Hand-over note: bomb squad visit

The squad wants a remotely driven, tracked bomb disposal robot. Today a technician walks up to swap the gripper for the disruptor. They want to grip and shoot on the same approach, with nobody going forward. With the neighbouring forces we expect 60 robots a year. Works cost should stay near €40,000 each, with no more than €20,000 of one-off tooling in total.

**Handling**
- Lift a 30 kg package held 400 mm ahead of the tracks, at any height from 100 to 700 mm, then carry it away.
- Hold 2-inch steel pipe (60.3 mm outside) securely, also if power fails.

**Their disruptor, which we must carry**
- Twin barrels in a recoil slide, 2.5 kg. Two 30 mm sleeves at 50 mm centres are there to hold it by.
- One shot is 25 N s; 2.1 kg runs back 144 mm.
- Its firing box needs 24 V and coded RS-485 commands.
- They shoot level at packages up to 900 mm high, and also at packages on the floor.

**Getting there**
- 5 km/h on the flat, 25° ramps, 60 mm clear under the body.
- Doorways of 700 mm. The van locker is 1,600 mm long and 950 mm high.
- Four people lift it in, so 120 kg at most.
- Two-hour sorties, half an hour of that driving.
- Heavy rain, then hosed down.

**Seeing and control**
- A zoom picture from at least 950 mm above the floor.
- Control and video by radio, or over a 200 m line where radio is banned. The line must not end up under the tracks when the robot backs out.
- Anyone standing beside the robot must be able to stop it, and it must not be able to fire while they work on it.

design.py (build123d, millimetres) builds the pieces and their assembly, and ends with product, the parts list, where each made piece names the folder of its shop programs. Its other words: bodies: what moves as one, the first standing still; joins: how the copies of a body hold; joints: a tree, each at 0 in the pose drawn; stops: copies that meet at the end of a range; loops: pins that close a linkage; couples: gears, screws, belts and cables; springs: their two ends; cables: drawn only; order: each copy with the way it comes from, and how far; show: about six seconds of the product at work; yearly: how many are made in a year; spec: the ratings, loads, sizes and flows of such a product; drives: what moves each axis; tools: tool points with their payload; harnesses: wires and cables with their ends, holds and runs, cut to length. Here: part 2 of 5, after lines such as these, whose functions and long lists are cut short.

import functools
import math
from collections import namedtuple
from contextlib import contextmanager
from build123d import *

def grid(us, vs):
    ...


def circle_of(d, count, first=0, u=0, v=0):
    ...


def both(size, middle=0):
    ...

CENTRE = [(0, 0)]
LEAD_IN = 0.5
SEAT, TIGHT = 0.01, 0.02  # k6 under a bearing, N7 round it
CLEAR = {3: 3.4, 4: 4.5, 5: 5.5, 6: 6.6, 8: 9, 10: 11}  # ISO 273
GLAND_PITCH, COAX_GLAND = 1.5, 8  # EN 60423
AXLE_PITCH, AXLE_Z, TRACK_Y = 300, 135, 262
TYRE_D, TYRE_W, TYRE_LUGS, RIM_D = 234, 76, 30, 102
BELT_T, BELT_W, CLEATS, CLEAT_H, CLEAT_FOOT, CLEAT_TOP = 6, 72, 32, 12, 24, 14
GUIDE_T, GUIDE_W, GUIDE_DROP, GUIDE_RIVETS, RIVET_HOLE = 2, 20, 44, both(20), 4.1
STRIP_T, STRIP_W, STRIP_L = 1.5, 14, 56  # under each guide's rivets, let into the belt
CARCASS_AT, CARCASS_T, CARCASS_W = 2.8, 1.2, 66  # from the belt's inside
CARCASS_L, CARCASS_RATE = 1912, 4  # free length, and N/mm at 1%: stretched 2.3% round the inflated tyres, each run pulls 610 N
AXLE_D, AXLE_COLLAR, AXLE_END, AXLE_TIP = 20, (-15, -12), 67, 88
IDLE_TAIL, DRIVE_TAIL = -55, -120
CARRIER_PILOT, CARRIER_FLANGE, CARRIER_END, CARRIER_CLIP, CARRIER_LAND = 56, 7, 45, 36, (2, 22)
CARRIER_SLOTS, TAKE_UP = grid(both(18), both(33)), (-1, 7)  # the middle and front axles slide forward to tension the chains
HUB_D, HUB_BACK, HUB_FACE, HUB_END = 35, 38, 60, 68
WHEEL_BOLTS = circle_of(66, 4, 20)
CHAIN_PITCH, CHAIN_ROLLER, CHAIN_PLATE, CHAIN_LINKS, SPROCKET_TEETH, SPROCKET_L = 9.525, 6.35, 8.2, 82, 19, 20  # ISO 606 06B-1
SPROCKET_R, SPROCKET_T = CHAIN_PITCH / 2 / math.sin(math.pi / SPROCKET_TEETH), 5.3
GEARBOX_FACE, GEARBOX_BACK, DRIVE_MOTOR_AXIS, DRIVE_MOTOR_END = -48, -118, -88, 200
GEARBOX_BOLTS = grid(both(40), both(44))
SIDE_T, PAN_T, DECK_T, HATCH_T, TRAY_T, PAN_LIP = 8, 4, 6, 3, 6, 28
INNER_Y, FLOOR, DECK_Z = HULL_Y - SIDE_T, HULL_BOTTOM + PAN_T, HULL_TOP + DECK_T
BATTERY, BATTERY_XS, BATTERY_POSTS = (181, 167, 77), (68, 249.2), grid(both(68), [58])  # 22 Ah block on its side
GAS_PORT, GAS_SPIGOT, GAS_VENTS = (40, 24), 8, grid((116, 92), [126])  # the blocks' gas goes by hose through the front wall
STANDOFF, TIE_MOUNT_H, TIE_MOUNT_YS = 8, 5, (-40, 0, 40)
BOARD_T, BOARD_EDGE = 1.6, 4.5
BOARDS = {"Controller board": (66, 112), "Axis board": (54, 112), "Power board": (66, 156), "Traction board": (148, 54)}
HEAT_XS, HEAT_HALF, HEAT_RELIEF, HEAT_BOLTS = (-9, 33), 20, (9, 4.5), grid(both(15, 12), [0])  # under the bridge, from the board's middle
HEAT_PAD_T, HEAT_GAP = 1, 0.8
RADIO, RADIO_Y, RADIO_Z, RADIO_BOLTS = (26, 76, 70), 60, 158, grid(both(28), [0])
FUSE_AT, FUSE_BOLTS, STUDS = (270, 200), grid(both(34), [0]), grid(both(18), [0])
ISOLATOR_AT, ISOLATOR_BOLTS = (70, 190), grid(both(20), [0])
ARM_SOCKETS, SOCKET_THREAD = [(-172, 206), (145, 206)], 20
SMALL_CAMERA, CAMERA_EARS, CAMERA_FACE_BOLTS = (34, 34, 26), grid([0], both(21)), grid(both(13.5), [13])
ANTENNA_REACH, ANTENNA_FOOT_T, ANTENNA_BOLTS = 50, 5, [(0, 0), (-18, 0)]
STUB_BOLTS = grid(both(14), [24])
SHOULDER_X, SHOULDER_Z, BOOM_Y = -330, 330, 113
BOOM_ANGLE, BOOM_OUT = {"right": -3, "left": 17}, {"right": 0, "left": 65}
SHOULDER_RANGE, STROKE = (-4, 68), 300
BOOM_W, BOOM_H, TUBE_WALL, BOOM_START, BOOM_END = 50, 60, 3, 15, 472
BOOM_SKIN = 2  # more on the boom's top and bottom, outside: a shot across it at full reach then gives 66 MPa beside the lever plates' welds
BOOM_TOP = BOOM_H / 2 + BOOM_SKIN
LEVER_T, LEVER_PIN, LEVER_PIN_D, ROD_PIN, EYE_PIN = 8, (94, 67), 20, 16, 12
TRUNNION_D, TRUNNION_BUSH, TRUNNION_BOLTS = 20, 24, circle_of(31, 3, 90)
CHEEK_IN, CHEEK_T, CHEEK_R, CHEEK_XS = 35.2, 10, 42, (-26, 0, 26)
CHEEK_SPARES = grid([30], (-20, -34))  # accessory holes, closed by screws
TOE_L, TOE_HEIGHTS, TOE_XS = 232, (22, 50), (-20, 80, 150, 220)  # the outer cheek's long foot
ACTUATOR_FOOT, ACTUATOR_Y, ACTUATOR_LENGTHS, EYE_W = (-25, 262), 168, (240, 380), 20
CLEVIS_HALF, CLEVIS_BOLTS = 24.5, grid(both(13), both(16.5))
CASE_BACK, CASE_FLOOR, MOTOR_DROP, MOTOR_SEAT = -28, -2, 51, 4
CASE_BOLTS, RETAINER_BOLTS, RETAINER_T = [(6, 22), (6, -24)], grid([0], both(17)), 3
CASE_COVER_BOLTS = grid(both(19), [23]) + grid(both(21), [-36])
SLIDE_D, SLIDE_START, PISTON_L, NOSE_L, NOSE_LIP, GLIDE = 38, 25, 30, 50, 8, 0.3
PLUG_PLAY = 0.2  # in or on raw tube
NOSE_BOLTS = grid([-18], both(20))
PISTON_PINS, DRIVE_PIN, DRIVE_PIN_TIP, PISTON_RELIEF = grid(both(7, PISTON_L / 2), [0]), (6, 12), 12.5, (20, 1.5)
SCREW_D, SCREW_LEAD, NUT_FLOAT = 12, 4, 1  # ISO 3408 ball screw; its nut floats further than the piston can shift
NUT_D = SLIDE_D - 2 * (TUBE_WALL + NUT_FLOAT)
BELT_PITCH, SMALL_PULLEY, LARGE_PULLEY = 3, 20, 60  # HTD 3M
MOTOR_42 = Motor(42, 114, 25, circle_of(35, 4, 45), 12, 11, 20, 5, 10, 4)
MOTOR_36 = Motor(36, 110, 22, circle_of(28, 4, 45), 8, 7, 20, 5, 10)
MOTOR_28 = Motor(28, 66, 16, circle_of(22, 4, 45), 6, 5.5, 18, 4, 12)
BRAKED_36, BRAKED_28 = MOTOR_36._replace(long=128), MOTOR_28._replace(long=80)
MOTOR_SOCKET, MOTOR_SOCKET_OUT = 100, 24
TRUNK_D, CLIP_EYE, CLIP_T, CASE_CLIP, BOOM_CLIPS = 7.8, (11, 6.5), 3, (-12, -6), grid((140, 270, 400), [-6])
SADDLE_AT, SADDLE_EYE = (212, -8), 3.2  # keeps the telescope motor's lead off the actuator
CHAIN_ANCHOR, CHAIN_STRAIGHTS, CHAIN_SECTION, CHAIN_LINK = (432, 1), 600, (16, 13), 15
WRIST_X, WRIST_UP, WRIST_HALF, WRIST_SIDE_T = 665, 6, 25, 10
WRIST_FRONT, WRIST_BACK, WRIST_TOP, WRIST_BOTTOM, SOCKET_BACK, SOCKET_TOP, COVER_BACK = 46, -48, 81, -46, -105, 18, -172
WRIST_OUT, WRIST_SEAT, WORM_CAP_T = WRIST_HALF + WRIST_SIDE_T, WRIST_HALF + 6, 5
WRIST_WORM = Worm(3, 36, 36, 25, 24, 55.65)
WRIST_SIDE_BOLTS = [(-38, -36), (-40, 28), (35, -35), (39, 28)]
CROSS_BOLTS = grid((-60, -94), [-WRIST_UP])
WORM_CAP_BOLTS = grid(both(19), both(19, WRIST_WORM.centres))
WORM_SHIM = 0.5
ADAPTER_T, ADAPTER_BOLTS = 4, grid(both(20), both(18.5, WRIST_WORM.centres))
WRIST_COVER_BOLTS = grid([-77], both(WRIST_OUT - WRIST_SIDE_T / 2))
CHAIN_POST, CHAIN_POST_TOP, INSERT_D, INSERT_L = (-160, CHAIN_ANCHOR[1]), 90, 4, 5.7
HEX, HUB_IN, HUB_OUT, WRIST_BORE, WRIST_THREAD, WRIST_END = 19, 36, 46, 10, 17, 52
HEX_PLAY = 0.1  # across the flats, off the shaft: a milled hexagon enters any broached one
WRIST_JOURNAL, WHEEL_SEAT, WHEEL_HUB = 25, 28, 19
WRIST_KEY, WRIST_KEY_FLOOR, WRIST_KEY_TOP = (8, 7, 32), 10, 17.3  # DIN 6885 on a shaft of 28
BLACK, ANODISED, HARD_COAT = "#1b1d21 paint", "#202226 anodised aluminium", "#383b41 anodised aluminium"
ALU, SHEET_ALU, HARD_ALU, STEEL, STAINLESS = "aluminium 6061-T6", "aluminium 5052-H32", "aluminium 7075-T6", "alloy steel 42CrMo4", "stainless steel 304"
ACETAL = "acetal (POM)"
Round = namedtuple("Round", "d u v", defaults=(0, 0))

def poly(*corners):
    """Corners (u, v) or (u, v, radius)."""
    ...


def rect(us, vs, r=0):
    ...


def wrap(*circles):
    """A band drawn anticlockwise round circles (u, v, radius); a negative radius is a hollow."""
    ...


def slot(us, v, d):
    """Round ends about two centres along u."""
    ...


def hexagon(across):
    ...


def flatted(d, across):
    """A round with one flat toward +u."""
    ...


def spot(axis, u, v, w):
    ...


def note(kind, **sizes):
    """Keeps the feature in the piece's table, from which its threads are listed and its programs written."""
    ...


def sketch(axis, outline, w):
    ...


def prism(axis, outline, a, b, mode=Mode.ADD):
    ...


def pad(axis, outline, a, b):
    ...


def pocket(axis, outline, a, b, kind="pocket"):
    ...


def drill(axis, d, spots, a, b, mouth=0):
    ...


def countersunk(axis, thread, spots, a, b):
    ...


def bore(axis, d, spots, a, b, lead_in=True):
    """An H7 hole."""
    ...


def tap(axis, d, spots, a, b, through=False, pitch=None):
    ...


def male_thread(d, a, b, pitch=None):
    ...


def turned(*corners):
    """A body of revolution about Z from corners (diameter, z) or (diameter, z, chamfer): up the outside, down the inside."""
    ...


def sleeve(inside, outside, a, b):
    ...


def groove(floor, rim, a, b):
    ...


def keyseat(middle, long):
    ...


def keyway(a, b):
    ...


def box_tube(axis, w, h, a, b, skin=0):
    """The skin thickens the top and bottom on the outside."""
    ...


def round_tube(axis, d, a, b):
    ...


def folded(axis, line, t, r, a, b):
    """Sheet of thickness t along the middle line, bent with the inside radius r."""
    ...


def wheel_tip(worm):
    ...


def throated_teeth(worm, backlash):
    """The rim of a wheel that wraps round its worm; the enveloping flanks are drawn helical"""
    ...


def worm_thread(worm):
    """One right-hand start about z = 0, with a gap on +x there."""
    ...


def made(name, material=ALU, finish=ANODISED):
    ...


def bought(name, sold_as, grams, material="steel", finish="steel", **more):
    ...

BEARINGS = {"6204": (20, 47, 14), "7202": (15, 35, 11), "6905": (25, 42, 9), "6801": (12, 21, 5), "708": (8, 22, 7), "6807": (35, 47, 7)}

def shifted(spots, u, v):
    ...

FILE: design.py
@made("Antenna bracket", HARD_ALU)
def make_antenna_bracket():
    with BuildPart() as bracket:
        pad("Z", wrap((ANTENNA_BOLTS[1][0], 0, 7), (ANTENNA_REACH, 0, 11)), 0, ANTENNA_FOOT_T)
        drill("Z", CLEAR[4], ANTENNA_BOLTS, ANTENNA_FOOT_T, 0)
        tap("Z", 8, [(ANTENNA_REACH, 0)], ANTENNA_FOOT_T, 0, through=True)
    return bracket.part


@made("Stub antenna bracket", HARD_ALU)
def make_stub_antenna_bracket():
    with BuildPart() as bracket:
        pad("Z", wrap((0, 0, 10), *[(*bolt, 6) for bolt in STUB_BOLTS[::-1]]), 0, ANTENNA_FOOT_T)
        drill("Z", CLEAR[4], STUB_BOLTS, ANTENNA_FOOT_T, 0)
        tap("Z", 8, CENTRE, ANTENNA_FOOT_T, 0, through=True)
    return bracket.part


def board_holes(name):
    return grid(*[both(size / 2 - BOARD_EDGE) for size in BOARDS[name]])


def bare_board(name):
    with BuildPart() as board:
        pad("Z", rect(*[both(size / 2) for size in BOARDS[name]]), 0, BOARD_T)
        drill("Z", 3.2, board_holes(name), BOARD_T, 0)
    return board.part


@made("Controller board", "FR4", "green plastic")
def make_controller_board():
    return bare_board("Controller board")


@made("Axis board", "FR4", "green plastic")
def make_axis_board():
    return bare_board("Axis board")


@made("Power board", "FR4", "green plastic")
def make_power_board():
    return bare_board("Power board")


@made("Traction board", "FR4", "green plastic")
def make_traction_board():
    return bare_board("Traction board")


@made("Heat block", finish="aluminium")
def make_heat_block():  # leads the bridge's loss, 4 W at 27 A and 13 W at 54 A, into the hull's side; bedded in thermal paste
    down = (STANDOFF - HEAT_GAP, 0)
    with BuildPart() as block:
        pad("Z", rect(HEAT_XS, both(HEAT_HALF), 2), *down[::-1])
        pocket("Z", rect(both(HEAT_RELIEF[0], sum(HEAT_XS) / 2), both(HEAT_RELIEF[1]), 3.5), *down)  # for the motor socket's pins
        countersunk("Z", 3, HEAT_BOLTS, *down)
    return block.part


@bought("Gap pad", "insulating thermal gap pad 42 x 15 x 1, 3 W/mK, self-adhesive", 2, "silicone", "grey rubber")
def make_gap_pad():
    with BuildPart() as cushion:
        pad("Z", rect(HEAT_XS, both(7.5)), 0, HEAT_PAD_T)
    return cushion.part


@bought("Standoff", "hexagon standoff M3 x 8, male and female", 2, "brass", "nickel")
def make_standoff():
    with BuildPart() as standoff:
        pad("Z", hexagon(5.5), 0, STANDOFF)
        pad("Z", Round(3), -5, 0)
        male_thread(3, 0, -5)
        tap("Z", 3, CENTRE, STANDOFF, 2.5)
    return standoff.part


@bought("Tie mount", "self-adhesive cable tie mount 19 x 19", 1, "PA6", "black plastic")
def make_tie_mount():
    with BuildPart() as mount:
        pad("Z", rect(both(9.5), both(9.5), 2), 0, 1.5)
        pad("Y", poly((-7, 1), (7, 1), (5, TIE_MOUNT_H), (-5, TIE_MOUNT_H)), -2.5, 2.5)
        pocket("Y", rect(both(2.8), (1.5, 3.5)), -2.5, 2.5)
    return mount.part


@bought("Battery", "AGM lead-acid battery 12 V 22 Ah, 181 x 77 x 167, M5 posts, central degassing with hose elbow", 6300, "ABS", "dark grey plastic")
def make_battery():
    with BuildPart() as battery:
        pad("Z", rect(both(BATTERY[0] / 2), both(BATTERY[1] / 2), 3), 0, BATTERY[2])
        for post in BATTERY_POSTS:
            pad("Y", Round(12, *post), BATTERY[1] / 2, BATTERY[1] / 2 + 6)
            pad("Y", Round(5, *post), BATTERY[1] / 2, BATTERY[1] / 2 + 15)
        pad("Y", Round(9, *GAS_PORT), BATTERY[1] / 2, BATTERY[1] / 2 + GAS_SPIGOT + 4)
        pad("X", Round(6, BATTERY[1] / 2 + GAS_SPIGOT, GAS_PORT[1]), GAS_PORT[0], GAS_PORT[0] + GAS_SPIGOT)
    return battery.part


@bought("Fuse holder", "bolt-down fuse holder with 80 A 32 V MIDI fuse", 60, "PA6", "black plastic")
def make_fuse_holder():
    with BuildPart() as holder:
        pad("Z", rect(both(40), both(11), 5), 0, 5)
        pad("Z", rect(both(27), both(10), 2), 0, 16)
        pad("Z", rect(both(9), both(8), 2), 16, 24)
        for stud in STUDS:
            pad("Z", Round(5, *stud), 16, 25)
        drill("Z", CLEAR[4], FUSE_BOLTS, 5, 0)
    return holder.part


@bought("Main switch", "battery isolator switch 48 V 100 A, panel mount", 130, "PA6", "black plastic")
def make_main_switch():
    with BuildPart() as switch:
        pad("Z", rect(both(26), both(20), 6), -28, 0)
        pad("Z", Round(18), 0, 10)
        pad("Z", rect(both(3), both(8), 2), 10, 22)
        for stud in STUDS:
            pad("Z", Round(5, *stud), -37, -28)
        tap("Z", 4, ISOLATOR_BOLTS, 0, -10)
    return switch.part


def wall_fitting(thread, inside, outside):
    """A body that screws into the wall from outside, on an O-ring under its hexagon."""
    turned((0, -inside), (thread - 3, -inside), (thread - 3, -5), (thread, -5), (thread, outside, LEAD_IN), (0, outside))
    pad("Z", hexagon(thread + 3), 0, 4)
    male_thread(thread, 0, -5, GLAND_PITCH)


ARM_SOCKET, MAST_PLUG_SOCKET, CHARGE_SOCKET, ARMING_SWITCH = (SOCKET_THREAD, 8, 6), (12, 6, 12), (SOCKET_THREAD, 20, 6), (SOCKET_THREAD, 20, 6)


@bought("Arm socket", "push-pull bulkhead socket, 30 ways of 3 A, IP68, M20 x 1.5, with potted leads", 30, "brass", "blackened steel")
def make_arm_socket():
    with BuildPart() as socket:
        wall_fitting(*ARM_SOCKET)
    return socket.part


@bought("Mast socket", "push-pull bulkhead socket, 19 ways of 1 A, IP68, M12 x 1.5, with potted leads", 12, "brass", "nickel")
def make_mast_socket():
    with BuildPart() as socket:
        wall_fitting(*MAST_PLUG_SOCKET)
    return socket.part


@bought("Charge socket", "two-pole charging socket 24 V with 10 A fuse and screw cap, IP67, M20 x 1.5, with leads", 35, "PA6", "black plastic")
def make_charge_socket():
    with BuildPart() as socket:
        wall_fitting(*CHARGE_SOCKET)
        turned((0, 5), (23, 5), (23, 14, 1.5), (0, 14))
    return socket.part


@bought("Arming switch", "key switch, 1 NO, 24 V 2 A, key free only when off, IP67, M20 x 1.5, with lead", 35, "brass", "nickel")
def make_arming_switch():
    with BuildPart() as switch:
        wall_fitting(*ARMING_SWITCH)
        pocket("Z", rect(both(1), both(4)), ARMING_SWITCH[2], 0)
    return switch.part


def finned_box():
    with BuildPart() as box:
        pad("X", rect(both(RADIO[1] / 2), both(RADIO[2] / 2), 4), 0, RADIO[0])
        for z in range(-30, -10, 6):
            pocket("X", rect(both(RADIO[1] / 2), (z, z + 3)), RADIO[0], RADIO[0] - 3)
        tap("X", 4, RADIO_BOLTS, 0, 10)
    return box.part


@bought("Radio", "COFDM data and video radio with video encoder, 12 V 8 W", 210, "aluminium", "aluminium")
def make_radio():
    return finned_box()


@bought("Fibre converter", "single-mode fibre converter for video and serial data, 12 V 3 W", 160, "aluminium", "blue paint")
def make_fibre_converter():
    return finned_box()


@bought("Fibre coupler", "sealed LC bulkhead coupler, M12 x 1.5", 12, "brass", "nickel")
def make_fibre_coupler():
    with BuildPart() as coupler:
        turned((0, -6), (12, -6), (12, 10, LEAD_IN), (0, 10))
        pad("Z", hexagon(15), 0, 4)
        male_thread(12, 0, -6, GLAND_PITCH)
    return coupler.part


@bought("Vent plug", "membrane vent plug M12 x 1.5, IP68", 3, "PA6", "black plastic")
def make_vent_plug():  # evens out the hull's pressure
    with BuildPart() as vent:
        turned((0, -6), (12, -6), (12, 0), (16, 0), (16, 5.5, 1), (0, 5.5))
        pad("Z", hexagon(17), 0, 3)
        male_thread(12, 0, -6, GLAND_PITCH)
    return vent.part


GAS_VENT = (12, 8, 7)


@bought("Gas vent", "bulkhead battery vent with sintered flame arrester, for hose 6 x 4, M12 x 1.5", 5, "PA6", "black plastic")
def make_gas_vent():  # all six cells of a block blow off through it, so no hydrogen enters the hull
    with BuildPart() as vent:
        wall_fitting(*GAS_VENT)
        drill("Z", 4, CENTRE, GAS_VENT[2], -GAS_VENT[1])
    return vent.part


@bought("Small camera", "sealed colour camera with LED ring, 12 V 1 W", 60, "aluminium", BLACK)
def make_small_camera():
    long, wide, high = SMALL_CAMERA
    with BuildPart() as camera:
        pad("X", rect(both(wide / 2), (0, high), 4), -long / 2, long / 2)
        pad("Z", rect(both(5), both(25), 3), 0, 3)
        pad("X", Round(18, 0, high / 2), long / 2, long / 2 + 8)
        drill("X", 12, [(0, high / 2)], long / 2 + 8, long / 2 + 5, mouth=16)
        drill("Z", CLEAR[3], CAMERA_EARS, 3, 0)
        tap("X", 3, CAMERA_FACE_BOLTS, long / 2, long / 2 - 7)
    return camera.part


@bought("Tow eye", "eye bolt M8 x 16, stainless", 55, "stainless steel")
def make_tow_eye():
    with BuildPart() as eye:
        turned((0, -16), (8, -16, LEAD_IN), (8, 0), (20, 0), (18, 6), (0, 6))
        with Locations(Location((0, 0, 18), (90, 0, 0))):
            Torus(13, 4)
        male_thread(8, 0, -16)
    return eye.part


@bought("Whip antenna", "whip antenna 900 MHz on a raised swivel base, M8 stud, coax lead", 120, "PA6", "black plastic")
def make_whip_antenna():
    with BuildPart() as antenna:
        turned((0, -6), (8, -6), (8, 0), (20, 0), (20, 30), (16, 34), (16, 110), (19, 112), (19, 178, 2), (9, 180), (8, 240), (5, 326, 1), (0, 326))
        pad("X", Round(10, 0, 168), -24, 0)
        male_thread(8, 0, -6)
    return antenna.part


@bought("Stub antenna", "omnidirectional antenna 2.4 GHz on a spring base, M8 stud, coax lead", 170, "PA6", "black plastic")
def make_stub_antenna():
    with BuildPart() as antenna:
        turned((0, -4.5), (8, -4.5), (8, 0), (20, 0), (20, 30), (16, 32), (16, 74), (22, 76), (22, 96), (25, 98), (25, 210, 3), (0, 210))
        for z in range(36, 72, 6):
            groove(13, 16, z, z + 2)
        male_thread(8, 0, -4.5)
    return antenna.part


# ---------------------------------------------------------------- running gear
@made("Bearing carrier")
def make_bearing_carrier():  # a bearing goes in from each end
    seat, back, (near, far) = 47 - TIGHT, AXLE_COLLAR[1], CARRIER_LAND
    with BuildPart() as carrier:
        turned((seat, back, LEAD_IN), (CARRIER_PILOT, back, LEAD_IN), (CARRIER_PILOT, 0), (92, 0, LEAD_IN), (92, CARRIER_FLANGE, LEAD_IN), (CARRIER_PILOT, CARRIER_FLANGE),
               (CARRIER_PILOT, CARRIER_END, 1), (seat, CARRIER_END, LEAD_IN), (seat, far), (42, far), (42, near), (seat, near))
        groove(49.5, seat, CARRIER_CLIP, CARRIER_CLIP + 1.85)  # DIN 472
        for u, v in CARRIER_SLOTS:
            pocket("Z", slot(both((TAKE_UP[1] - TAKE_UP[0]) / 2, u), v, CLEAR[6]), 0, CARRIER_FLANGE)
    return carrier.part


@made("Axle spacer", HARD_ALU, "aluminium")
def make_axle_spacer():  # between the inner rings
    with BuildPart() as spacer:
        turned((20.2, CARRIER_LAND[0], LEAD_IN), (27, CARRIER_LAND[0]), (27, CARRIER_LAND[1]), (20.2, CARRIER_LAND[1], LEAD_IN))
    return spacer.part


HUB_KEY_AT = (HUB_BACK + HUB_END) / 2 - 1


def axle(tail, key):
    d, end = AXLE_D + SEAT, tail + 0.5
    with BuildPart() as shaft:
        turned((0, end), (AXLE_D - 0.02, end, LEAD_IN), (AXLE_D - 0.02, AXLE_COLLAR[0]), (26, AXLE_COLLAR[0]), (26, AXLE_COLLAR[1]), (d, AXLE_COLLAR[1]),
               (d, AXLE_END, LEAD_IN), (12, AXLE_END), (12, AXLE_TIP, 1.2), (0, AXLE_TIP))
        groove(9.4, 12, AXLE_END, AXLE_END + 3.5)
        male_thread(12, AXLE_TIP, AXLE_END + 3.5)
        tap("Z", 8, CENTRE, end, end + 16)
        keyseat(HUB_KEY_AT, 22)
        keyseat((tail + AXLE_COLLAR[0]) / 2, key)
    return shaft.part


@made("Idler axle", STEEL, "blackened steel")
def make_idler_axle():
    return axle(IDLE_TAIL, 32)


@made("Drive axle", STEEL, "blackened steel")
def make_drive_axle():
    return axle(DRIVE_TAIL, 90)


@made("Wheel hub")
def make_wheel_hub():
    with BuildPart() as hub:
        turned((AXLE_D + 0.03, HUB_BACK, LEAD_IN), (HUB_D, HUB_BACK, LEAD_IN), (HUB_D, HUB_FACE - 12), (84, HUB_FACE - 12, LEAD_IN), (84, HUB_FACE, LEAD_IN),
               (HUB_D, HUB_FACE), (HUB_D, HUB_END, LEAD_IN), (AXLE_D + 0.03, HUB_END, LEAD_IN))
        keyway(HUB_BACK, HUB_END)
        tap("Z", 8, WHEEL_BOLTS, HUB_FACE, HUB_FACE - 12, through=True)
    return hub.part


@made("Sprocket spacer", finish="aluminium")
def make_sprocket_spacer():
    with BuildPart() as spacer:
        turned((20.2, 0, 0.3), (32, 0, 0.3), (32, SPROCKET_L, 0.3), (20.2, SPROCKET_L, 0.3))
        keyway(0, SPROCKET_L)
    return spacer.part


@made("Motor post", finish="aluminium")
def make_motor_post():
    with BuildPart() as post:
        turned((CLEAR[6], GEARBOX_FACE), (14, GEARBOX_FACE, 0.3), (14, -SIDE_T, 0.3), (CLEAR[6], -SIDE_T))
    return post.part


DRIVE_UNIT = "hollow-shaft bevel gear motor 24 V 550 W, 27 A, 28:1 gearbox, 130 rpm, 36 N m, with spring brake and encoder"


@bought("Drive gear motor", DRIVE_UNIT, 4500, "aluminium and steel", "dark grey paint")
def make_drive_gear_motor():
    with BuildPart() as motor:
        pad("Z", rect(both(50), both(53), 12), GEARBOX_BACK, GEARBOX_FACE)
        for d, span in ((58, (50, 58)), (88, (58, 162)), (72, (162, 188)), (56, (188, DRIVE_MOTOR_END))):  # neck, motor, brake, encoder
            pad("X", Round(d, 0, DRIVE_MOTOR_AXIS), *span)
        drill("Z", 32.1, CENTRE, GEARBOX_FACE, GEARBOX_BACK)
        tap("Z", 6, GEARBOX_BOLTS, GEARBOX_FACE, GEARBOX_FACE - 15)
    return motor.part


@bought("Drive output sleeve", DRIVE_UNIT, 320)
def make_drive_output_sleeve():
    with BuildPart() as output:
        sleeve(AXLE_D, 32, DRIVE_TAIL, AXLE_COLLAR[0] - SPROCKET_L)
        keyway(DRIVE_TAIL, AXLE_COLLAR[0])
    return output.part


@bought("Sprocket", "sprocket 06B-1, 19 teeth, bore 20, keyway 6", 170, "steel C45")
def make_sprocket():
    seat, tip = CHAIN_ROLLER / 2 + 0.08, SPROCKET_R + 2.2
    gap = [[(tip, -4.3)], [(SPROCKET_R - seat * math.cos(t), seat * math.sin(t)) for t in (-1.2, 0, 1.2)], [(tip, 4.3)]]
    turns = [math.tau * k / SPROCKET_TEETH for k in range(SPROCKET_TEETH)]
    with BuildPart() as sprocket:
        pad("Z", [[(u * math.cos(t) - v * math.sin(t), u * math.sin(t) + v * math.cos(t)) for u, v in part] for t in turns for part in gap], 0, SPROCKET_T)
        pad("Z", Round(38), SPROCKET_T, SPROCKET_L)
        drill("Z", AXLE_D, CENTRE, 0, SPROCKET_L)
        keyway(0, SPROCKET_L)
    return sprocket.part


def on_oval(s, run, r, arc):
    """Place and outward direction at s along an oval of two straights and two half turns, clockwise from the middle of its top."""
    s = (s + run / 2) % (2 * (run + arc))
    flip, s = (-1, s - run - arc) if s >= run + arc else (1, s)
    angle = math.pi / 2 - max(s - run, 0) / arc * math.pi
    return flip * (min(s, run) - run / 2 + r * math.cos(angle)), flip * r * math.sin(angle), math.degrees(angle) + 90 * (1 - flip)


@bought("Roller chain", f"roller chain 06B-1, simplex, {CHAIN_LINKS} pitches", 320, finish="grey steel")
def make_roller_chain():
    pins = [on_oval(k * CHAIN_PITCH - AXLE_PITCH / 2, AXLE_PITCH, SPROCKET_R, CHAIN_LINKS * CHAIN_PITCH / 2 - AXLE_PITCH)[:2] for k in range(CHAIN_LINKS)]
    with BuildPart() as chain:
        with BuildSketch(Plane.XY.offset(2.9), Plane.XY.offset(-5.3)):
            SlotCenterToCenter(AXLE_PITCH, 2 * SPROCKET_R + CHAIN_PLATE)
            SlotCenterToCenter(AXLE_PITCH, 2 * SPROCKET_R - CHAIN_PLATE, mode=Mode.SUBTRACT)
        extrude(amount=2.4)  # the link plates as two bands
        with Locations(*pins):
            Cylinder(CHAIN_ROLLER / 2, 13)
    return chain.part


WHEEL_UNIT = "pneumatic wheel 9 x 3.00-4 with lug tyre and four-bolt steel rim, 120 kg"


@bought("Tyre", WHEEL_UNIT, 780, "rubber", "#24272b rubber")
def make_tyre():
    r, w, bead = TYRE_D / 2, TYRE_W / 2, RIM_D / 2
    wall = [[(bead, 27)], [(bead + 8, 27), (bead + 12, 32), (bead + 17, 35)], [(bead + 18, 36.5)], [(bead + 21, 36.5), (r - 27, w), (r - 9, w - 2.5)], [(r - 9, w - 2.5), (r - 2.5, w - 6), (r, w - 12)]]
    with BuildPart() as tyre:
        revolve(sketch("Y", wall + [[(u, -v) for u, v in part[::-1]] for part in wall[::-1]], 0), Axis.Z)
        for z in GUIDE_RIVETS:
            groove(TYRE_D - 7, TYRE_D, z - 4.5, z + 4.5)
        for side in (-1, 1):
            notch = poly((r + 1, side * 9), (r - 5, side * 9), (r - 6, side * (w - 9)), (r - 11, side * (w - 5.5)), (r - 20, side * (w - 3)), (r - 21, side * (w + 1)), (r + 1, side * (w + 1)))
            cutter = extrude(sketch("Y", notch, 0), amount=3.5, both=True, mode=Mode.PRIVATE)
            with PolarLocations(0, TYRE_LUGS, 6 + side * 3):
                add(cutter, mode=Mode.SUBTRACT)
    return tyre.part


@bought("Rim", WHEEL_UNIT, 430, finish=BLACK)
def make_rim():
    half = [(HUB_D + 0.2, 4), (88, 4), (RIM_D - 5, 10), (RIM_D - 4, 29, 2), (RIM_D + 14, 29), (RIM_D + 14, 27), (RIM_D, 27)]
    with BuildPart() as rim:
        turned(*[(c[0], -c[1], *c[2:]) for c in half], *half[::-1])
        drill("Z", CLEAR[8], WHEEL_BOLTS, 4, -4)
    return rim.part


def on_track(cleats):
    r = TYRE_D / 2 + BELT_T
    x, y, angle = on_oval(cleats * 2 * (2 * AXLE_PITCH + math.pi * r) / CLEATS, 2 * AXLE_PITCH, r, math.pi * r)
    return Plane((x, y, 0), x_dir=(0, 0, 1), z_dir=(math.cos(math.radians(angle)), math.sin(math.radians(angle)), 0)).location


GUIDE_PLACES = [on_track(k) for k in range(0, CLEATS, 2)]
RIVET_PLACES = [place * Pos(x, 0, 0) for place in GUIDE_PLACES for x in GUIDE_RIVETS]


def track_band(inside, thick, a, b, mode=Mode.ADD):
    """A band that starts so far outside the tyres."""
    rims = [sketch("Z", slot(both(AXLE_PITCH), 0, TYRE_D + 2 * off), a) for off in (inside + thick, inside)]
    extrude(rims[0] - rims[1], amount=b - a, dir=(0, 0, 1), mode=mode)


CARCASS = (CARCASS_AT, CARCASS_T, *both(CARCASS_W / 2))


def carcass_blank():
    with BuildPart() as carcass:
        track_band(*CARCASS)
    return carcass.part


def track_outside():
    with BuildPart() as track:
        track_band(0, BELT_T, *both(BELT_W / 2))
        section = poly((-CLEAT_FOOT / 2, -1), (CLEAT_FOOT / 2, -1), (CLEAT_TOP / 2, CLEAT_H, 2), (-CLEAT_TOP / 2, CLEAT_H, 2))
        cleat = extrude(sketch("X", section, 0), amount=BELT_W / 2, both=True, mode=Mode.PRIVATE)
        add([cleat.moved(on_track(k + 0.5)) for k in range(CLEATS)])
        recess = extrude(sketch("X", rect(both(STRIP_W / 2 + 0.3), both(STRIP_T, -BELT_T)), 0), amount=BELT_W / 2, both=True, mode=Mode.PRIVATE)
        add([recess.moved(place) for place in GUIDE_PLACES], mode=Mode.SUBTRACT)
    return track.part


def carcass_stops():
    """The mould's pins that the carcass is laid against, which leave their marks in one edge"""
    with BuildPart() as pins:
        for k in range(0, CLEATS, 4):
            centre = (on_track(k + 0.5) * Pos(0, 0, CARCASS_AT + CARCASS_T / 2 - BELT_T)).position
            prism("Z", Round(2, centre.X, centre.Y), -BELT_W / 2, -CARCASS_W / 2)
    return pins.part


def track_moulding():
    with BuildPart() as track:
        add(track_outside())
        add(carcass_stops(), mode=Mode.SUBTRACT)
        track_band(*CARCASS, Mode.SUBTRACT)
    return track.part


def with_rivet_holes(blank):
    with BuildPart() as band:
        add(blank)
        with Locations(*RIVET_PLACES):
            Cylinder(RIVET_HOLE / 2, 2 * BELT_T + 2, mode=Mode.SUBTRACT)
    return band.part


@made("Track", "rubber NR", "#202226 rubber")
def make_track():
    return with_rivet_holes(track_moulding())


@bought("Track carcass", f"endless woven polyamide belt {CARCASS_W} x {CARCASS_T} x {CARCASS_L}, dipped for rubber, {CARCASS_RATE} N/mm at 1% relaxed", 170, "fabric", "black fabric")
def make_track_carcass():  # drilled with the track
    return with_rivet_holes(carcass_blank())


@made("Backing strip", STAINLESS, "steel")
def make_backing_strip():
    span = (STRIP_T - BELT_T, -BELT_T)
    with BuildPart() as strip:
        pad("Z", rect(both(STRIP_L / 2), both(STRIP_W / 2), 4), *span)
        drill("Z", 4.2, grid(GUIDE_RIVETS, [0]), *span)
    return strip.part


@made("Track guide", STEEL, BLACK)
def make_track_guide():
    x, w = TYRE_W / 2 + 2 + GUIDE_T / 2, GUIDE_W / 2
    with BuildPart() as guide:
        folded("Y", [(-x, -GUIDE_DROP), (-x, GUIDE_T / 2), (x, GUIDE_T / 2), (x, -GUIDE_DROP)], GUIDE_T, 2 * GUIDE_T, -w, w)
        for side in (-1, 1):
            pocket("X", poly((side * w, -8), (side * (w - 3), 3 - GUIDE_DROP, 4), (side * 3, -GUIDE_DROP), (side * 3, -50), (side * 15, -50), (side * 15, -8)), -50, 50)
        pocket("X", rect(both(2.5), (8 - GUIDE_DROP, -12), 2.5), -50, 50)
        drill("Z", 4.2, grid(GUIDE_RIVETS, [0]), GUIDE_T, 0)
    return guide.part


# ---------------------------------------------------------------- shoulders and booms
LEVER_OUT = BOOM_W / 2 + LEVER_T
EYE_IN = ACTUATOR_Y - BOOM_Y - EYE_W / 2 - 0.3
PIN_TAIL, PIN_CLIP = -LEVER_OUT - 0.2, EYE_IN + EYE_W + 0.6


def tower_cheek(toe, bolts, spares=()):
    foot, across = DECK_Z - SHOULDER_Z, both(CHEEK_T / 2)
    with BuildPart() as cheek:
        pad("Y", poly((-CHEEK_R, foot), *[(x, foot + high, r) for x, high, r in toe], (CHEEK_R, 36, 30), (-CHEEK_R, 36, 30)), *across)
        bore("Y", TRUNNION_D, CENTRE, *across)
        tap("Y", 5, TRUNNION_BOLTS, *across, through=True)
        tap("Z", 6, grid(bolts, [0]), foot, foot + 16)
        if spares:
            tap("Y", 4, spares, *across, through=True)
    return cheek.part


@made("Inner cheek")
def make_inner_cheek():
    return tower_cheek([(CHEEK_R, 0, 0)], CHEEK_XS)


@made("Outer cheek")
def make_outer_cheek():
    """Takes one and a half times the actuator's thrust, whose line meets the deck between the foot's screws."""
    return tower_cheek([(TOE_L, 0, 0), (TOE_L, TOE_HEIGHTS[0], 4), (CHEEK_R, TOE_HEIGHTS[1], 20)], TOE_XS, CHEEK_SPARES)


@made("Trunnion", STEEL, "blackened steel")
def make_trunnion():
    tip = BOOM_W / 2 + 0.5 - CHEEK_IN - CHEEK_T
    with BuildPart() as trunnion:
        turned((0, tip), (TRUNNION_D - 0.02, tip, LEAD_IN), (TRUNNION_D - 0.02, 0), (42, 0), (42, 3, LEAD_IN), (0, 3))
        drill("Z", CLEAR[5], TRUNNION_BOLTS, 3, 0)
    return trunnion.part


@made("Actuator clevis")
def make_actuator_clevis():
    foot, gap = DECK_Z - ACTUATOR_FOOT[1], EYE_W / 2 + 0.3
    with BuildPart() as clevis:
        pad("Y", poly((-20, foot), (20, foot), (20, -10), (6, 12, 8), (-6, 12, 8), (-20, -10)), *both(CLEVIS_HALF))
        pocket("Z", rect(both(32), both(gap)), 12, -14)
        bore("Y", EYE_PIN, CENTRE, CLEVIS_HALF, gap)
        tap("Y", 10, CENTRE, -CLEVIS_HALF, -gap, through=True)
        tap("Z", 6, CLEVIS_BOLTS, foot, foot + 11.5)
    return clevis.part


ACTUATOR = "electric linear actuator 24 V 3.3 A, 4500 N, 10 mm/s free and 4 at full load, stroke 140, self-locking, bronze nut and steel eyes for 18 kN at rest, with end switches and potentiometer"


@bought("Actuator housing", ACTUATOR, 1150, "aluminium and zinc", "#b9bcb8 paint")
def make_actuator_housing():
    with BuildPart() as housing:
        pad("X", rect(both(20), (-21, 50), 14), 18, 118)
        fillet(housing.edges().filter_by(Plane.YZ), 4)
        pocket("X", rect(both(21), (-22, 51)), 52, 53)  # the seam of the gear case
        pad("X", rect(both(19), (-20, 49), 13), 52, 53)
        pad("X", Round(38), 114, 134)
        pad("X", Round(34), 118, 208)
        pad("X", rect(both(18), both(18), 10), 208, 224)
        pad("Y", poly((-11, -11, 11), (20, -11), (20, 11), (-11, 11, 11)), *both(EYE_W / 2))
        drill("Y", EYE_PIN + 0.05, CENTRE, *both(EYE_W / 2))
        drill("X", 20.1, CENTRE, 224, 40)
    return housing.part


@bought("Actuator rod", ACTUATOR, 300, "stainless steel", "chrome")
def make_actuator_rod():
    with BuildPart() as rod:
        pad("X", Round(20), -200, -12)
        pad("Y", poly((-13, -13), (13, -13, 13), (13, 13, 13), (-13, 13)), *both(EYE_W / 2 + 0.1))
        drill("Y", ROD_PIN + 0.05, CENTRE, *both(EYE_W))
    return rod.part


@made("Boom", finish=BLACK)
def make_boom():
    with BuildPart() as boom:
        box_tube("X", BOOM_W, BOOM_H, BOOM_START, BOOM_END, BOOM_SKIN)
        for side in (-1, 1):
            drill("Y", CLEAR[4], shifted(NOSE_BOLTS, BOOM_END, 0), side * BOOM_W / 2, side * (BOOM_W / 2 - TUBE_WALL))
        drill("Z", CLEAR[3], [CHAIN_ANCHOR], BOOM_TOP, BOOM_H / 2 - TUBE_WALL)
        tap("Z", 3, BOOM_CLIPS, BOOM_TOP, BOOM_H / 2 - TUBE_WALL, through=True)
    return boom.part


@made("Lever plate", finish=BLACK)
def make_lever_plate():
    across = both(LEVER_T / 2)
    with BuildPart() as plate:
        pad("Y", wrap((0, 0, 34), (165, 0, 20), (*LEVER_PIN, 19)), *across)
        bore("Y", TRUNNION_BUSH, CENTRE, *across)
        bore("Y", LEVER_PIN_D, [LEVER_PIN], *across)
        for span in (across, across[::-1]):  # from both faces, so that one plate serves both sides
            countersunk("Y", 4, CASE_BOLTS, *span)
    return plate.part

@made("Lever pin", STEEL, "blackened steel")
def make_lever_pin():
    """A shot across the boom at full reach asks 13 kN of the actuator, and 365 MPa of this pin."""
    d, eye, end = LEVER_PIN_D - 0.03, ROD_PIN - 0.03, PIN_CLIP + 3
    with BuildPart() as pin:
        turned((0, PIN_TAIL), (d, PIN_TAIL, LEAD_IN), (d, LEVER_OUT), (24, LEVER_OUT), (24, EYE_IN, LEAD_IN), (eye, EYE_IN), (eye, end, LEAD_IN), (0, end))
        groove(15.2, eye, PIN_CLIP, PIN_CLIP + 1.1)  # DIN 471
        tap("Z", 6, CENTRE, PIN_TAIL, PIN_TAIL + 10)
    return pin.part


CASE_OUTLINE = poly((-24.8, -MOTOR_DROP - 22, 18), (24.8, -MOTOR_DROP - 22, 18), (24.8, BOOM_TOP, 3), (-24.8, BOOM_TOP, 3))


@made("Belt case")
def make_belt_case():
    motor = [(0, -MOTOR_DROP)]
    with BuildPart() as case:
        pad("X", CASE_OUTLINE, CASE_BACK, BOOM_START)
        pocket("X", wrap((0, 0, 14), (0, -MOTOR_DROP, 18)), CASE_BACK, CASE_FLOOR)
        drill("X", 18, CENTRE, BOOM_START, CASE_FLOOR)
        bore("X", 22 - TIGHT, CENTRE, BOOM_START, BOOM_START - 14)
        drill("X", MOTOR_36.d + 0.6, motor, BOOM_START, MOTOR_SEAT)
        drill("X", MOTOR_36.boss + 0.2, motor, MOTOR_SEAT, CASE_FLOOR)
        drill("X", 3.2, shifted(MOTOR_36.bolts, *motor[0]), MOTOR_SEAT, CASE_FLOOR)
        tap("X", 4, RETAINER_BOLTS, BOOM_START, BOOM_START - 10)
        tap("X", 3, CASE_COVER_BOLTS, CASE_BACK, CASE_BACK + 8)
        tap("Z", 3, [CASE_CLIP], BOOM_TOP, BOOM_TOP - 10)
        for side in (-1, 1):
            tap("Y", 4, CASE_BOLTS, side * 24.8, side * 15)
    return case.part


@made("Belt case cover")
def make_belt_case_cover():
    with BuildPart() as cover:
        pad("X", CASE_OUTLINE, CASE_BACK - 2, CASE_BACK)
        drill("X", CLEAR[3], CASE_COVER_BOLTS, CASE_BACK - 2, CASE_BACK)
    return cover.part


@made("Bearing retainer", STAINLESS, "steel")
def make_bearing_retainer():
    span = (BOOM_START, BOOM_START + RETAINER_T)
    with BuildPart() as retainer:
        pad("X", rect(both(15), both(23), 8), *span)
        drill("X", 18, CENTRE, *span)
        drill("X", CLEAR[4], RETAINER_BOLTS, *span)
    return retainer.part


LEAD_SCREW = "ball screw 12x4, 4 kN, with its nut in a slotted steel sleeve, machined end and stop collars, travel 300"


@bought("Lead screw", LEAD_SCREW, 310)
def make_lead_screw():
    end = SLIDE_START + PISTON_L + STROKE
    with BuildPart() as screw:
        turned((0, -26), (8, -26, LEAD_IN), (8, 1), (8 + SEAT / 2, 1), (8 + SEAT / 2, BOOM_START), (12, BOOM_START), (12, 20), (22, 20), (22, SLIDE_START), (SCREW_D, SLIDE_START), (SCREW_D, end), (22, end), (22, end + 5, 1), (0, end + 5))
        pocket("Z", rect((3, 5), both(4)), -26, 1)
        male_thread(8, -14, -26)
    return screw.part


@bought("Lead nut", LEAD_SCREW, 145)
def make_lead_nut():  # four pins in cross slots take its thrust and torque, and no side load
    with BuildPart() as nut:
        pad("X", Round(NUT_D), 0, PISTON_L)
        drill("X", SCREW_D + 0.1, CENTRE, 0, PISTON_L)
        for side in (-1, 1):
            for x, _ in PISTON_PINS:
                pocket("Z", rect(both(DRIVE_PIN[0] / 2 + 0.05, x), both(DRIVE_PIN[0] / 2 + NUT_FLOAT), DRIVE_PIN[0] / 2), side * NUT_D / 2, side * (DRIVE_PIN_TIP - NUT_FLOAT))
    return nut.part


SLIDE_L = WRIST_X + WRIST_BACK - SLIDE_START


@made("Slide tube", HARD_ALU, HARD_COAT)
def make_slide_tube():
    """Drawn tube that yields at 480 MPa; a shot across it at full reach gives 290."""
    with BuildPart() as tube:
        round_tube("X", SLIDE_D, 0, SLIDE_L)
        for side in (-1, 1):
            bore("Z", DRIVE_PIN[0] - TIGHT, PISTON_PINS, side * SLIDE_D / 2, side * (SLIDE_D / 2 - TUBE_WALL - 1), lead_in=False)
        drill("Y", 6.2, [(SLIDE_L - WRIST_BACK + x, 0) for x, _ in CROSS_BOLTS], *both(SLIDE_D / 2))
    return tube.part


def inside_of(w, h, play):
    return rect(both(w / 2 - TUBE_WALL - play), both(h / 2 - TUBE_WALL - play), 3)


@made("Boom piston", ACETAL, "white plastic")
def make_boom_piston():
    top, (wide, deep) = BOOM_H / 2 - TUBE_WALL - GLIDE, PISTON_RELIEF
    with BuildPart() as piston:
        pad("X", inside_of(BOOM_W, BOOM_H, GLIDE), 0, PISTON_L)
        bore("X", SLIDE_D + PLUG_PLAY, CENTRE, PISTON_L, 0)
        for side in (-1, 1):
            pocket("Z", rect((-10, PISTON_L + 10), both(wide / 2)), side * top, side * (top - deep))  # passes under the tips of the cable clips' screws
            bore("Z", DRIVE_PIN[0] - 2 * TIGHT, PISTON_PINS, side * (top - deep), side * 18)
    return piston.part


def rebate(axis, kept, a, b):
    """Takes away all round the outline that is kept."""
    note("rebate", axis=axis, outline=kept, a=a, b=b)
    way = spot(axis, 0, 0, b - a).normalized()
    extrude(sketch(axis, Round(400), a) - sketch(axis, kept, a), amount=abs(b - a), dir=way, mode=Mode.SUBTRACT)


@made("Boom nose", ACETAL, "black plastic")
def make_boom_nose():
    half = BOOM_W / 2 - TUBE_WALL - PLUG_PLAY
    with BuildPart() as nose:
        pad("X", rect(both(BOOM_W / 2), both(BOOM_TOP), 4), -NOSE_L, NOSE_LIP)
        rebate("X", inside_of(BOOM_W, BOOM_H, PLUG_PLAY), -NOSE_L, 0)
        bore("X", SLIDE_D + GLIDE, CENTRE, -NOSE_L, NOSE_LIP)
        for side in (-1, 1):
            tap("Y", 4, NOSE_BOLTS, side * half, side * (half - 10.5))
        tap("Z", 3, shifted([CHAIN_ANCHOR], -BOOM_END, 0), BOOM_H / 2 - TUBE_WALL - PLUG_PLAY, SLIDE_D / 2 - 1, through=True)
    return nose.part


def gear_motor(motor, side_socket=False):
    """The gearbox face lies on z = 0 and the motor runs down from it."""
    with BuildPart() as case:
        turned((0, -motor.long), (motor.d, -motor.long, 1), (motor.d, 18 - motor.long), (motor.d - 1, 18 - motor.long), (motor.d - 1, -0.4 * motor.long),
               (motor.d, -0.4 * motor.long), (motor.d, 0, LEAD_IN), (motor.boss, 0), (motor.boss, 2), (motor.shaft + 0.06, 2), (motor.shaft + 0.06, -12), (0, -12))
        tap("Z", motor.thread, motor.bolts, 0, -7)
        if side_socket:
            pad("X", Round(12, 0, -MOTOR_SOCKET), 0, MOTOR_SOCKET_OUT)
    return case.part


def motor_shaft(motor, tang=False):
    with BuildPart() as shaft:
        turned((0, -12), (motor.shaft, -12), (motor.shaft, motor.out, 0.3), (0, motor.out))
        half = motor.tang / 2 - 0.03
        for edge in ((half, motor.shaft), (-motor.shaft, -half)) if tang else ((motor.flat - motor.shaft / 2, motor.shaft),):
            pocket("Z", rect(edge, both(motor.shaft)), motor.out, motor.tang_from if tang else 2.5)
    return shaft.part


BRAKED = "one-wire multi-turn absolute encoder, spring brake 5 V 1 W with logic input"
FAST_MOTOR = f"sealed planetary gear motor 36 mm, 24 V 2 A, 300 rpm, 1 N m, {BRAKED}, M8 socket of 2 A"
REEL_MOTOR = "sealed planetary gear motor 36 mm, 24 V 2 A, 600 rpm, 0.5 N m, encoder, M8 socket of 2 A"
WRIST_MOTOR = "sealed planetary gear motor 42 mm, 24 V 2 A, 28 rpm, 11 N m, multi-turn absolute encoder, tang shaft, M8 socket of 2 A"
CLAW_MOTOR = f"planetary gear motor 28 mm, 24 V 0.7 A, 15 rpm, 5.3 N m, {BRAKED}"
GRIP_MOTOR = "planetary gear motor 28 mm, 24 V 0.7 A, 15 rpm, 5.3 N m, encoder, tang shaft"


@bought("Reel gear motor", REEL_MOTOR, 360, finish=BLACK)
def make_reel_gear_motor():
    return gear_motor(MOTOR_36)


@bought("Reel motor shaft", REEL_MOTOR, 12)
def make_reel_motor_shaft():
    return motor_shaft(MOTOR_36)


@bought("Belt gear motor", FAST_MOTOR, 450, finish=BLACK)
def make_belt_gear_motor():
    return gear_motor(BRAKED_36)


@bought("Belt motor shaft", FAST_MOTOR, 12)
def make_belt_motor_shaft():
    return motor_shaft(MOTOR_36)


@bought("Wrist gear motor", WRIST_MOTOR, 600)
def make_wrist_gear_motor():
    return gear_motor(MOTOR_42, side_socket=True)


@bought("Wrist motor shaft", WRIST_MOTOR, 24)
def make_wrist_motor_shaft():
    return motor_shaft(MOTOR_42, tang=True)


@bought("Claw gear motor", CLAW_MOTOR, 220)
def make_claw_gear_motor():
    return gear_motor(BRAKED_28)


@bought("Claw motor shaft", CLAW_MOTOR, 6)
def make_claw_motor_shaft():
    return motor_shaft(MOTOR_28)


@bought("Grip gear motor", GRIP_MOTOR, 190)
def make_grip_gear_motor():
    return gear_motor(MOTOR_28)


@bought("Grip motor shaft", GRIP_MOTOR, 6)
def make_grip_motor_shaft():
    return motor_shaft(MOTOR_28, tang=True)


def pulley_r(count):
    return count * BELT_PITCH / math.tau - 0.38


def pulley(count, hub, clutch=0):
    """The teeth are centred on z = 0 and the hub points along +z."""
    d = 2 * pulley_r(count)
    with BuildPart() as wheel:
        turned((0, -6), (d + 3.5, -6), (d + 3.5, -5), (d, -5), (d, 5), (d + 3.5, 5), (d + 3.5, 6), (12, 6), (12, 6 + hub), (0, 6 + hub))
        drill("Z", 1.8, circle_of(d - 0.5, count), -5, 5)
        if clutch:
            turned((0, -6 - clutch), (24, -6 - clutch, 1), (24, -6), (0, -6))
        pocket("Z", flatted(MOTOR_36.shaft + 0.04, MOTOR_36.flat + 0.04), -6, 6 + hub)
        tap("X", 4, CENTRE, d / 2, MOTOR_36.flat - MOTOR_36.shaft / 2, through=True)
    return wheel.part


@bought("Small pulley", "timing pulley HTD 3M, 20 teeth, 9 wide, D bore 8, tapped M4", 10, "aluminium", "aluminium")
def make_small_pulley():
    return pulley(SMALL_PULLEY, 4)


@bought("Slip pulley", "timing pulley HTD 3M, 20 teeth, 9 wide, on a friction clutch for continuous slip at 0.3 N m, D bore 8, tapped M4", 35, "aluminium", "aluminium")
def make_slip_pulley():  # keeps 5 to 10 N on the tether, paying out against the standing motor or winding in behind the running one
    return pulley(SMALL_PULLEY, 4, clutch=16)


@bought("Large pulley", "timing pulley HTD 3M, 60 teeth, 9 wide, D bore 8, tapped M4", 80, "aluminium", "aluminium")
def make_large_pulley():
    return pulley(LARGE_PULLEY, 16)


def timing_belt(axis, far, count):
    """From a small pulley at the origin to one of that many teeth; drawn by its back"""
    with BuildPart() as belt:
        pad(axis, wrap((0, 0, pulley_r(SMALL_PULLEY) + 1.3), (*far, pulley_r(count) + 1.3)), -4.5, 4.5)
        pocket(axis, wrap((0, 0, pulley_r(SMALL_PULLEY)), (*far, pulley_r(count))), -4.5, 4.5)
    return belt.part


@bought("Telescope belt", "timing belt HTD 162-3M-9", 4, "rubber", "black rubber")
def make_telescope_belt():
    return timing_belt("X", (0, -MOTOR_DROP), SMALL_PULLEY)


def make_cable_clip(d):
    """The screw stands at the origin; the cable runs along x."""
    with BuildPart() as clip:
        pad("X", Round(11, *CLIP_EYE), -5, 5)
        pad("Z", rect(both(5), (-5, CLIP_EYE[0])), 0, CLIP_T)
        drill("X", d, [CLIP_EYE], -5, 5)
        drill("Z", CLEAR[3], CENTRE, CLIP_T, 0)
    return clip.part


@bought("Saddle clip", "self-adhesive nylon saddle clip for a cable of 4", 1, "PA6", "black plastic")
def make_saddle_clip():
    with BuildPart() as clip:
        pad("Z", rect(both(8), both(8), 2), 0, 1)
        pad("X", Round(6, 0, SADDLE_EYE), -4, 4)
        drill("X", 4.2, [(0, SADDLE_EYE)], -4, 4)
    return clip.part


for part_name, cable_d in (("Cable clip", TRUNK_D), ("Small cable clip", 6.4)):
    bought(part_name, f"P-clip {cable_d} mm, nylon, M3", 2, "PA6", "black plastic")(functools.partial(make_cable_clip, cable_d))

ENERGY_CHAIN = "energy chain 16 x 13, R32, pitch 15, 46 links, with end brackets and strain relief"
CHAIN_R = (WRIST_UP + CHAIN_POST_TOP - BOOM_TOP) / 2
CHAIN_HOME = WRIST_X + CHAIN_POST[0] - CHAIN_ANCHOR[0]


def chain_links(places, wide, high):
    """An end bracket like the cable clip, and a window and two seams at each link."""
    with Locations(*places):
        Box(CHAIN_LINK - 6, wide - 5, high + 2, mode=Mode.SUBTRACT)
        with Locations(*grid([0], both(wide / 2))):
            Box(2, 1.2, high + 2, mode=Mode.SUBTRACT)
    pad("X", rect(both(CHAIN_SECTION[0] / 2 - 1.5, CLIP_EYE[0]), (0, CHAIN_SECTION[1])), -6, 5)
    pad("Z", rect(both(5), (-5, CLIP_EYE[0])), 0, CLIP_T)
    drill("X", TRUNK_D, [CLIP_EYE], -6, 5)
    drill("Z", CLEAR[3], CENTRE, CLIP_T, 0)


def make_energy_chain(out):
    (wide, high), (y, z), bend = CHAIN_SECTION, CLIP_EYE, (CHAIN_HOME + out - CHAIN_STRAIGHTS) / 2

    def band(h):
        turn = lambda r: [(bend, z + CHAIN_R - r), (bend - r, z + CHAIN_R), (bend, z + CHAIN_R + r)]
        return [[(-5, z - h)], turn(CHAIN_R + h), [(CHAIN_HOME - 8, z + 2 * CHAIN_R + h)], [(CHAIN_HOME - 8, z + 2 * CHAIN_R - h)], turn(CHAIN_R - h)[::-1], [(-5, z + h)]]

    runs = [Pos(bend + (k + 0.5) * CHAIN_LINK, y, level) for level, end in ((z, -5), (z + 2 * CHAIN_R, CHAIN_HOME - 8)) for k in range(int((end - bend) / CHAIN_LINK))]
    with BuildPart() as chain:
        pad("Y", band(high / 2), *both(wide / 2, y))
        pocket("Y", band(high / 2 - 1), *both(wide / 2 - 1.5, y))
        chain_links(runs + [Pos(bend, y, z + CHAIN_R) * Rot(0, -angle, 0) * Pos(0, 0, CHAIN_R) for angle in range(15, 180, 30)], wide, high)
    return chain.part


for boom_name, drawn_out in BOOM_OUT.items():
    bought(f"{boom_name.title()} energy chain", ENERGY_CHAIN, 55, "PA6", "#30343c plastic")(functools.partial(make_energy_chain, drawn_out))


@bought("Energy chain moving run", ENERGY_CHAIN, 25, "PA6", "#30343c plastic")
def make_energy_chain_moving_run():
    wide, high, (y, z), count = CHAIN_SECTION[0] - 3.2, CHAIN_SECTION[1] - 2.2, CLIP_EYE, STROKE // CHAIN_LINK + 1
    with BuildPart() as run:
        pad("X", rect(both(wide / 2, y), both(high / 2, z)), -(count + 1) * CHAIN_LINK, -5)
        pocket("X", rect(both(wide / 2 - 1.5, y), both(high / 2 - 1, z)), -(count + 1) * CHAIN_LINK, -5)
        chain_links([Pos(-(k + 1) * CHAIN_LINK, y, z) for k in range(count)], wide, high)
    return run.part


# ---------------------------------------------------------------- wrists
WORM_AXIS, SOCKET_BOTTOM = [(0, WRIST_WORM.centres)], -2 * WRIST_UP - SOCKET_TOP
WORM_SHOULDERS, WORM_TAIL, WORM_BORE = (-22, 27), -41, 43
WORM_CAP_SEAT, WORM_CAP_OUTLINE = WRIST_FRONT + WORM_SHIM, rect(both(24), both(24, WRIST_WORM.centres), 5)
WORM_JOURNAL, WORM_SEAT, WORM_BEARING = BEARINGS["7202"]
WORM_SLIP_FIT = WORM_JOURNAL - 0.03  # the rear journal slides into its bearing as the worm is screwed through the wheel
WRIST_NOSE = [(WRIST_FRONT, WRIST_BOTTOM, 14), (WRIST_FRONT, WRIST_TOP), (WRIST_BACK, WRIST_TOP)]


@made("Wrist frame")
def make_wrist_frame():
    floor = WORM_SHOULDERS[0] - WORM_BEARING
    with BuildPart() as frame:
        pad("Y", poly((WRIST_BACK, WRIST_BOTTOM), *WRIST_NOSE), *both(WRIST_HALF))
        pocket("Y", Round(86), *both(WRIST_HALF))
        bore("X", WORM_BORE, WORM_AXIS, WRIST_FRONT, WORM_SHOULDERS[0])
        bore("X", WORM_SEAT - TIGHT, WORM_AXIS, WORM_SHOULDERS[0], floor, lead_in=False)
        drill("X", 43.5, WORM_AXIS, WRIST_BACK, WRIST_BACK + 3)
        drill("X", 29, WORM_AXIS, WRIST_BACK + 3, floor)
        tap("X", 4, WORM_CAP_BOLTS, WRIST_FRONT, WRIST_FRONT - 10)
        tap("X", 4, ADAPTER_BOLTS, WRIST_BACK, WRIST_BACK + 10)
        for side in (-1, 1):
            tap("Y", 5, WRIST_SIDE_BOLTS, side * WRIST_HALF, side * (WRIST_HALF - 12))
    return frame.part


def wrist_side(side):
    inner, outer = side * WRIST_HALF, side * WRIST_OUT
    with BuildPart() as plate:
        pad("Y", poly((SOCKET_BACK, SOCKET_BOTTOM, 8), (WRIST_BACK - 16, SOCKET_BOTTOM, 8), (WRIST_BACK, WRIST_BOTTOM), *WRIST_NOSE, (WRIST_BACK, SOCKET_TOP - 5, 4), (WRIST_BACK - 10, SOCKET_TOP - 5, 4), (WRIST_BACK - 10, SOCKET_TOP), (SOCKET_BACK, SOCKET_TOP)), inner, outer)
        bore("Y", 42 - TIGHT, CENTRE, inner, side * WRIST_SEAT)
        bore("Y", 32, CENTRE, outer, side * WRIST_SEAT)
        countersunk("Y", 5, WRIST_SIDE_BOLTS, outer, inner)
        if side > 0:
            tap("Y", 6, CROSS_BOLTS, inner, outer, through=True)
        else:
            drill("Y", 6.2, CROSS_BOLTS, outer, inner, mouth=2.24 * 6)  # sunk, for the disruptor head to pass
        tap("Z", 4, [WRIST_COVER_BOLTS[side > 0]], SOCKET_TOP, SOCKET_TOP - 11)
    return plate.part


@made("Right wrist side")
def make_right_wrist_side():
    return wrist_side(-1)


@made("Left wrist side")
def make_left_wrist_side():
    return wrist_side(1)


@made("Tube socket")
def make_tube_socket():
    with BuildPart() as socket:
        pad("X", rect(both(WRIST_HALF), (SOCKET_BOTTOM, SOCKET_TOP), 1), SOCKET_BACK, WRIST_BACK)
        bore("X", SLIDE_D + PLUG_PLAY, [(0, -WRIST_UP)], SOCKET_BACK, WRIST_BACK)
        for side in (-1, 1):
            drill("Y", 6.2, CROSS_BOLTS, side * WRIST_HALF, side * 17)
    return socket.part


@made("Wrist worm", STEEL, "steel")
def make_wrist_worm():
    d, tip, end, (rear, front) = WORM_JOURNAL + SEAT, WRIST_WORM.d + 2 * WRIST_WORM.module, WRIST_WORM.long / 2, WORM_SHOULDERS
    with BuildPart() as worm:
        turned((0, WORM_TAIL), (WORM_SLIP_FIT, WORM_TAIL, LEAD_IN), (WORM_SLIP_FIT, rear), (20, rear), (20, -end), (tip, -end, 3), (tip, end, 3), (20, end),
               (20, front), (d, front), (d, front + WORM_BEARING, LEAD_IN), (0, front + WORM_BEARING))
        worm_thread(WRIST_WORM)
        pocket("Z", rect(both(MOTOR_42.tang / 2), both(13)), WORM_TAIL, WORM_TAIL + 9.5)
    return worm.part


@bought("Wrist worm wheel", "throated worm wheel, module 3, 25 teeth, CuAl10Ni rim on a cone slip hub set to 200 N m, bore 28, keyway 8", 790, "aluminium bronze", "bronze")
def make_wrist_worm_wheel():  # the hub's cones and disc springs are not drawn
    half, tip, hole = WRIST_WORM.face / 2, wheel_tip(WRIST_WORM), WHEEL_SEAT + 0.03
    with BuildPart() as wheel:
        turned((hole, -WHEEL_HUB, LEAD_IN), (50, -WHEEL_HUB, LEAD_IN), (50, -half), (tip, -half), (tip, half), (50, half), (50, WHEEL_HUB, LEAD_IN), (hole, WHEEL_HUB, LEAD_IN))
        throated_teeth(WRIST_WORM, 0.25)
        pocket("Z", rect((0, WRIST_KEY_TOP), both(WRIST_KEY[0] / 2)), *both(WHEEL_HUB))
    return wheel.part


@made("Wheel spacer", STAINLESS, "steel")
def make_wheel_spacer():
    hole, long = WRIST_JOURNAL + 0.1, WRIST_SEAT - BEARINGS["6905"][2] - WHEEL_HUB
    with BuildPart() as spacer:
        turned((hole, 0), (35, 0), (35, 2), (30, 2), (30, long), (hole, long))
    return spacer.part


@made("Wrist shaft", STEEL, "blackened steel")
def make_wrist_shaft():
    """At each end a nut draws the cheek along its hexagon against the journal's shoulder."""
    d, neck, seat = WRIST_JOURNAL + SEAT, HUB_OUT - 1, WRIST_KEY[0] - TIGHT
    half = [(WHEEL_SEAT, WHEEL_HUB, 0.3), (d, WHEEL_HUB), (d, neck), (WRIST_THREAD, neck), (WRIST_THREAD, WRIST_END, LEAD_IN), (WRIST_BORE, WRIST_END)]
    with BuildPart() as shaft:
        turned(*[(c[0], -c[1], *c[2:]) for c in half[::-1]], *half)
        for side in (-1, 1):
            groove(WRIST_THREAD - 1.6, WRIST_THREAD, *sorted((side * neck, side * (neck + 2))))
            male_thread(WRIST_THREAD, side * WRIST_END, side * (neck + 2), 1)
            rebate("Z", hexagon(HEX - HEX_PLAY), side * neck, side * HUB_IN)
        pocket("X", rect(both(seat / 2), both(WRIST_KEY[2] / 2), seat / 2), WHEEL_SEAT / 2, WRIST_KEY_FLOOR)
    return shaft.part


@made("Worm cap")
def make_worm_cap():
    """Carries the worm's front bearing."""
    mouth, floor = WORM_SHOULDERS[1], WORM_SHOULDERS[1] + WORM_BEARING
    with BuildPart() as cap:
        pad("X", WORM_CAP_OUTLINE, mouth, WORM_CAP_SEAT + WORM_CAP_T)
        rebate("X", Round(WORM_BORE - 0.04, *WORM_AXIS[0]), mouth, WORM_CAP_SEAT)
        bore("X", WORM_SEAT - TIGHT, WORM_AXIS, mouth, floor)
        drill("X", 29, WORM_AXIS, floor, WRIST_FRONT)
        drill("X", CLEAR[4], WORM_CAP_BOLTS, WORM_CAP_SEAT + WORM_CAP_T, WORM_CAP_SEAT)
    return cap.part


@made("Worm shim", STAINLESS, "steel")
def make_worm_shim():  # picked from a set cut in 0.1 to 0.7, so that the worm's bearings have 0.01 to 0.04 of end play
    span = (WRIST_FRONT, WORM_CAP_SEAT)
    with BuildPart() as shim:
        pad("X", WORM_CAP_OUTLINE, *span)
        drill("X", WORM_BORE + 0.4, WORM_AXIS, *span)
        drill("X", CLEAR[4], WORM_CAP_BOLTS, *span)
    return shim.part


@made("Motor adapter")
def make_motor_adapter():
    span = (WRIST_BACK - ADAPTER_T, WRIST_BACK)
    with BuildPart() as adapter:
        pad("X", rect(both(WRIST_OUT), (SOCKET_TOP + 0.3, WRIST_TOP), 2), *span)
        drill("X", MOTOR_42.boss + 0.3, WORM_AXIS, *span)
        drill("X", 4.2, shifted(MOTOR_42.bolts, *WORM_AXIS[0]) + ADAPTER_BOLTS, *span)
    return adapter.part
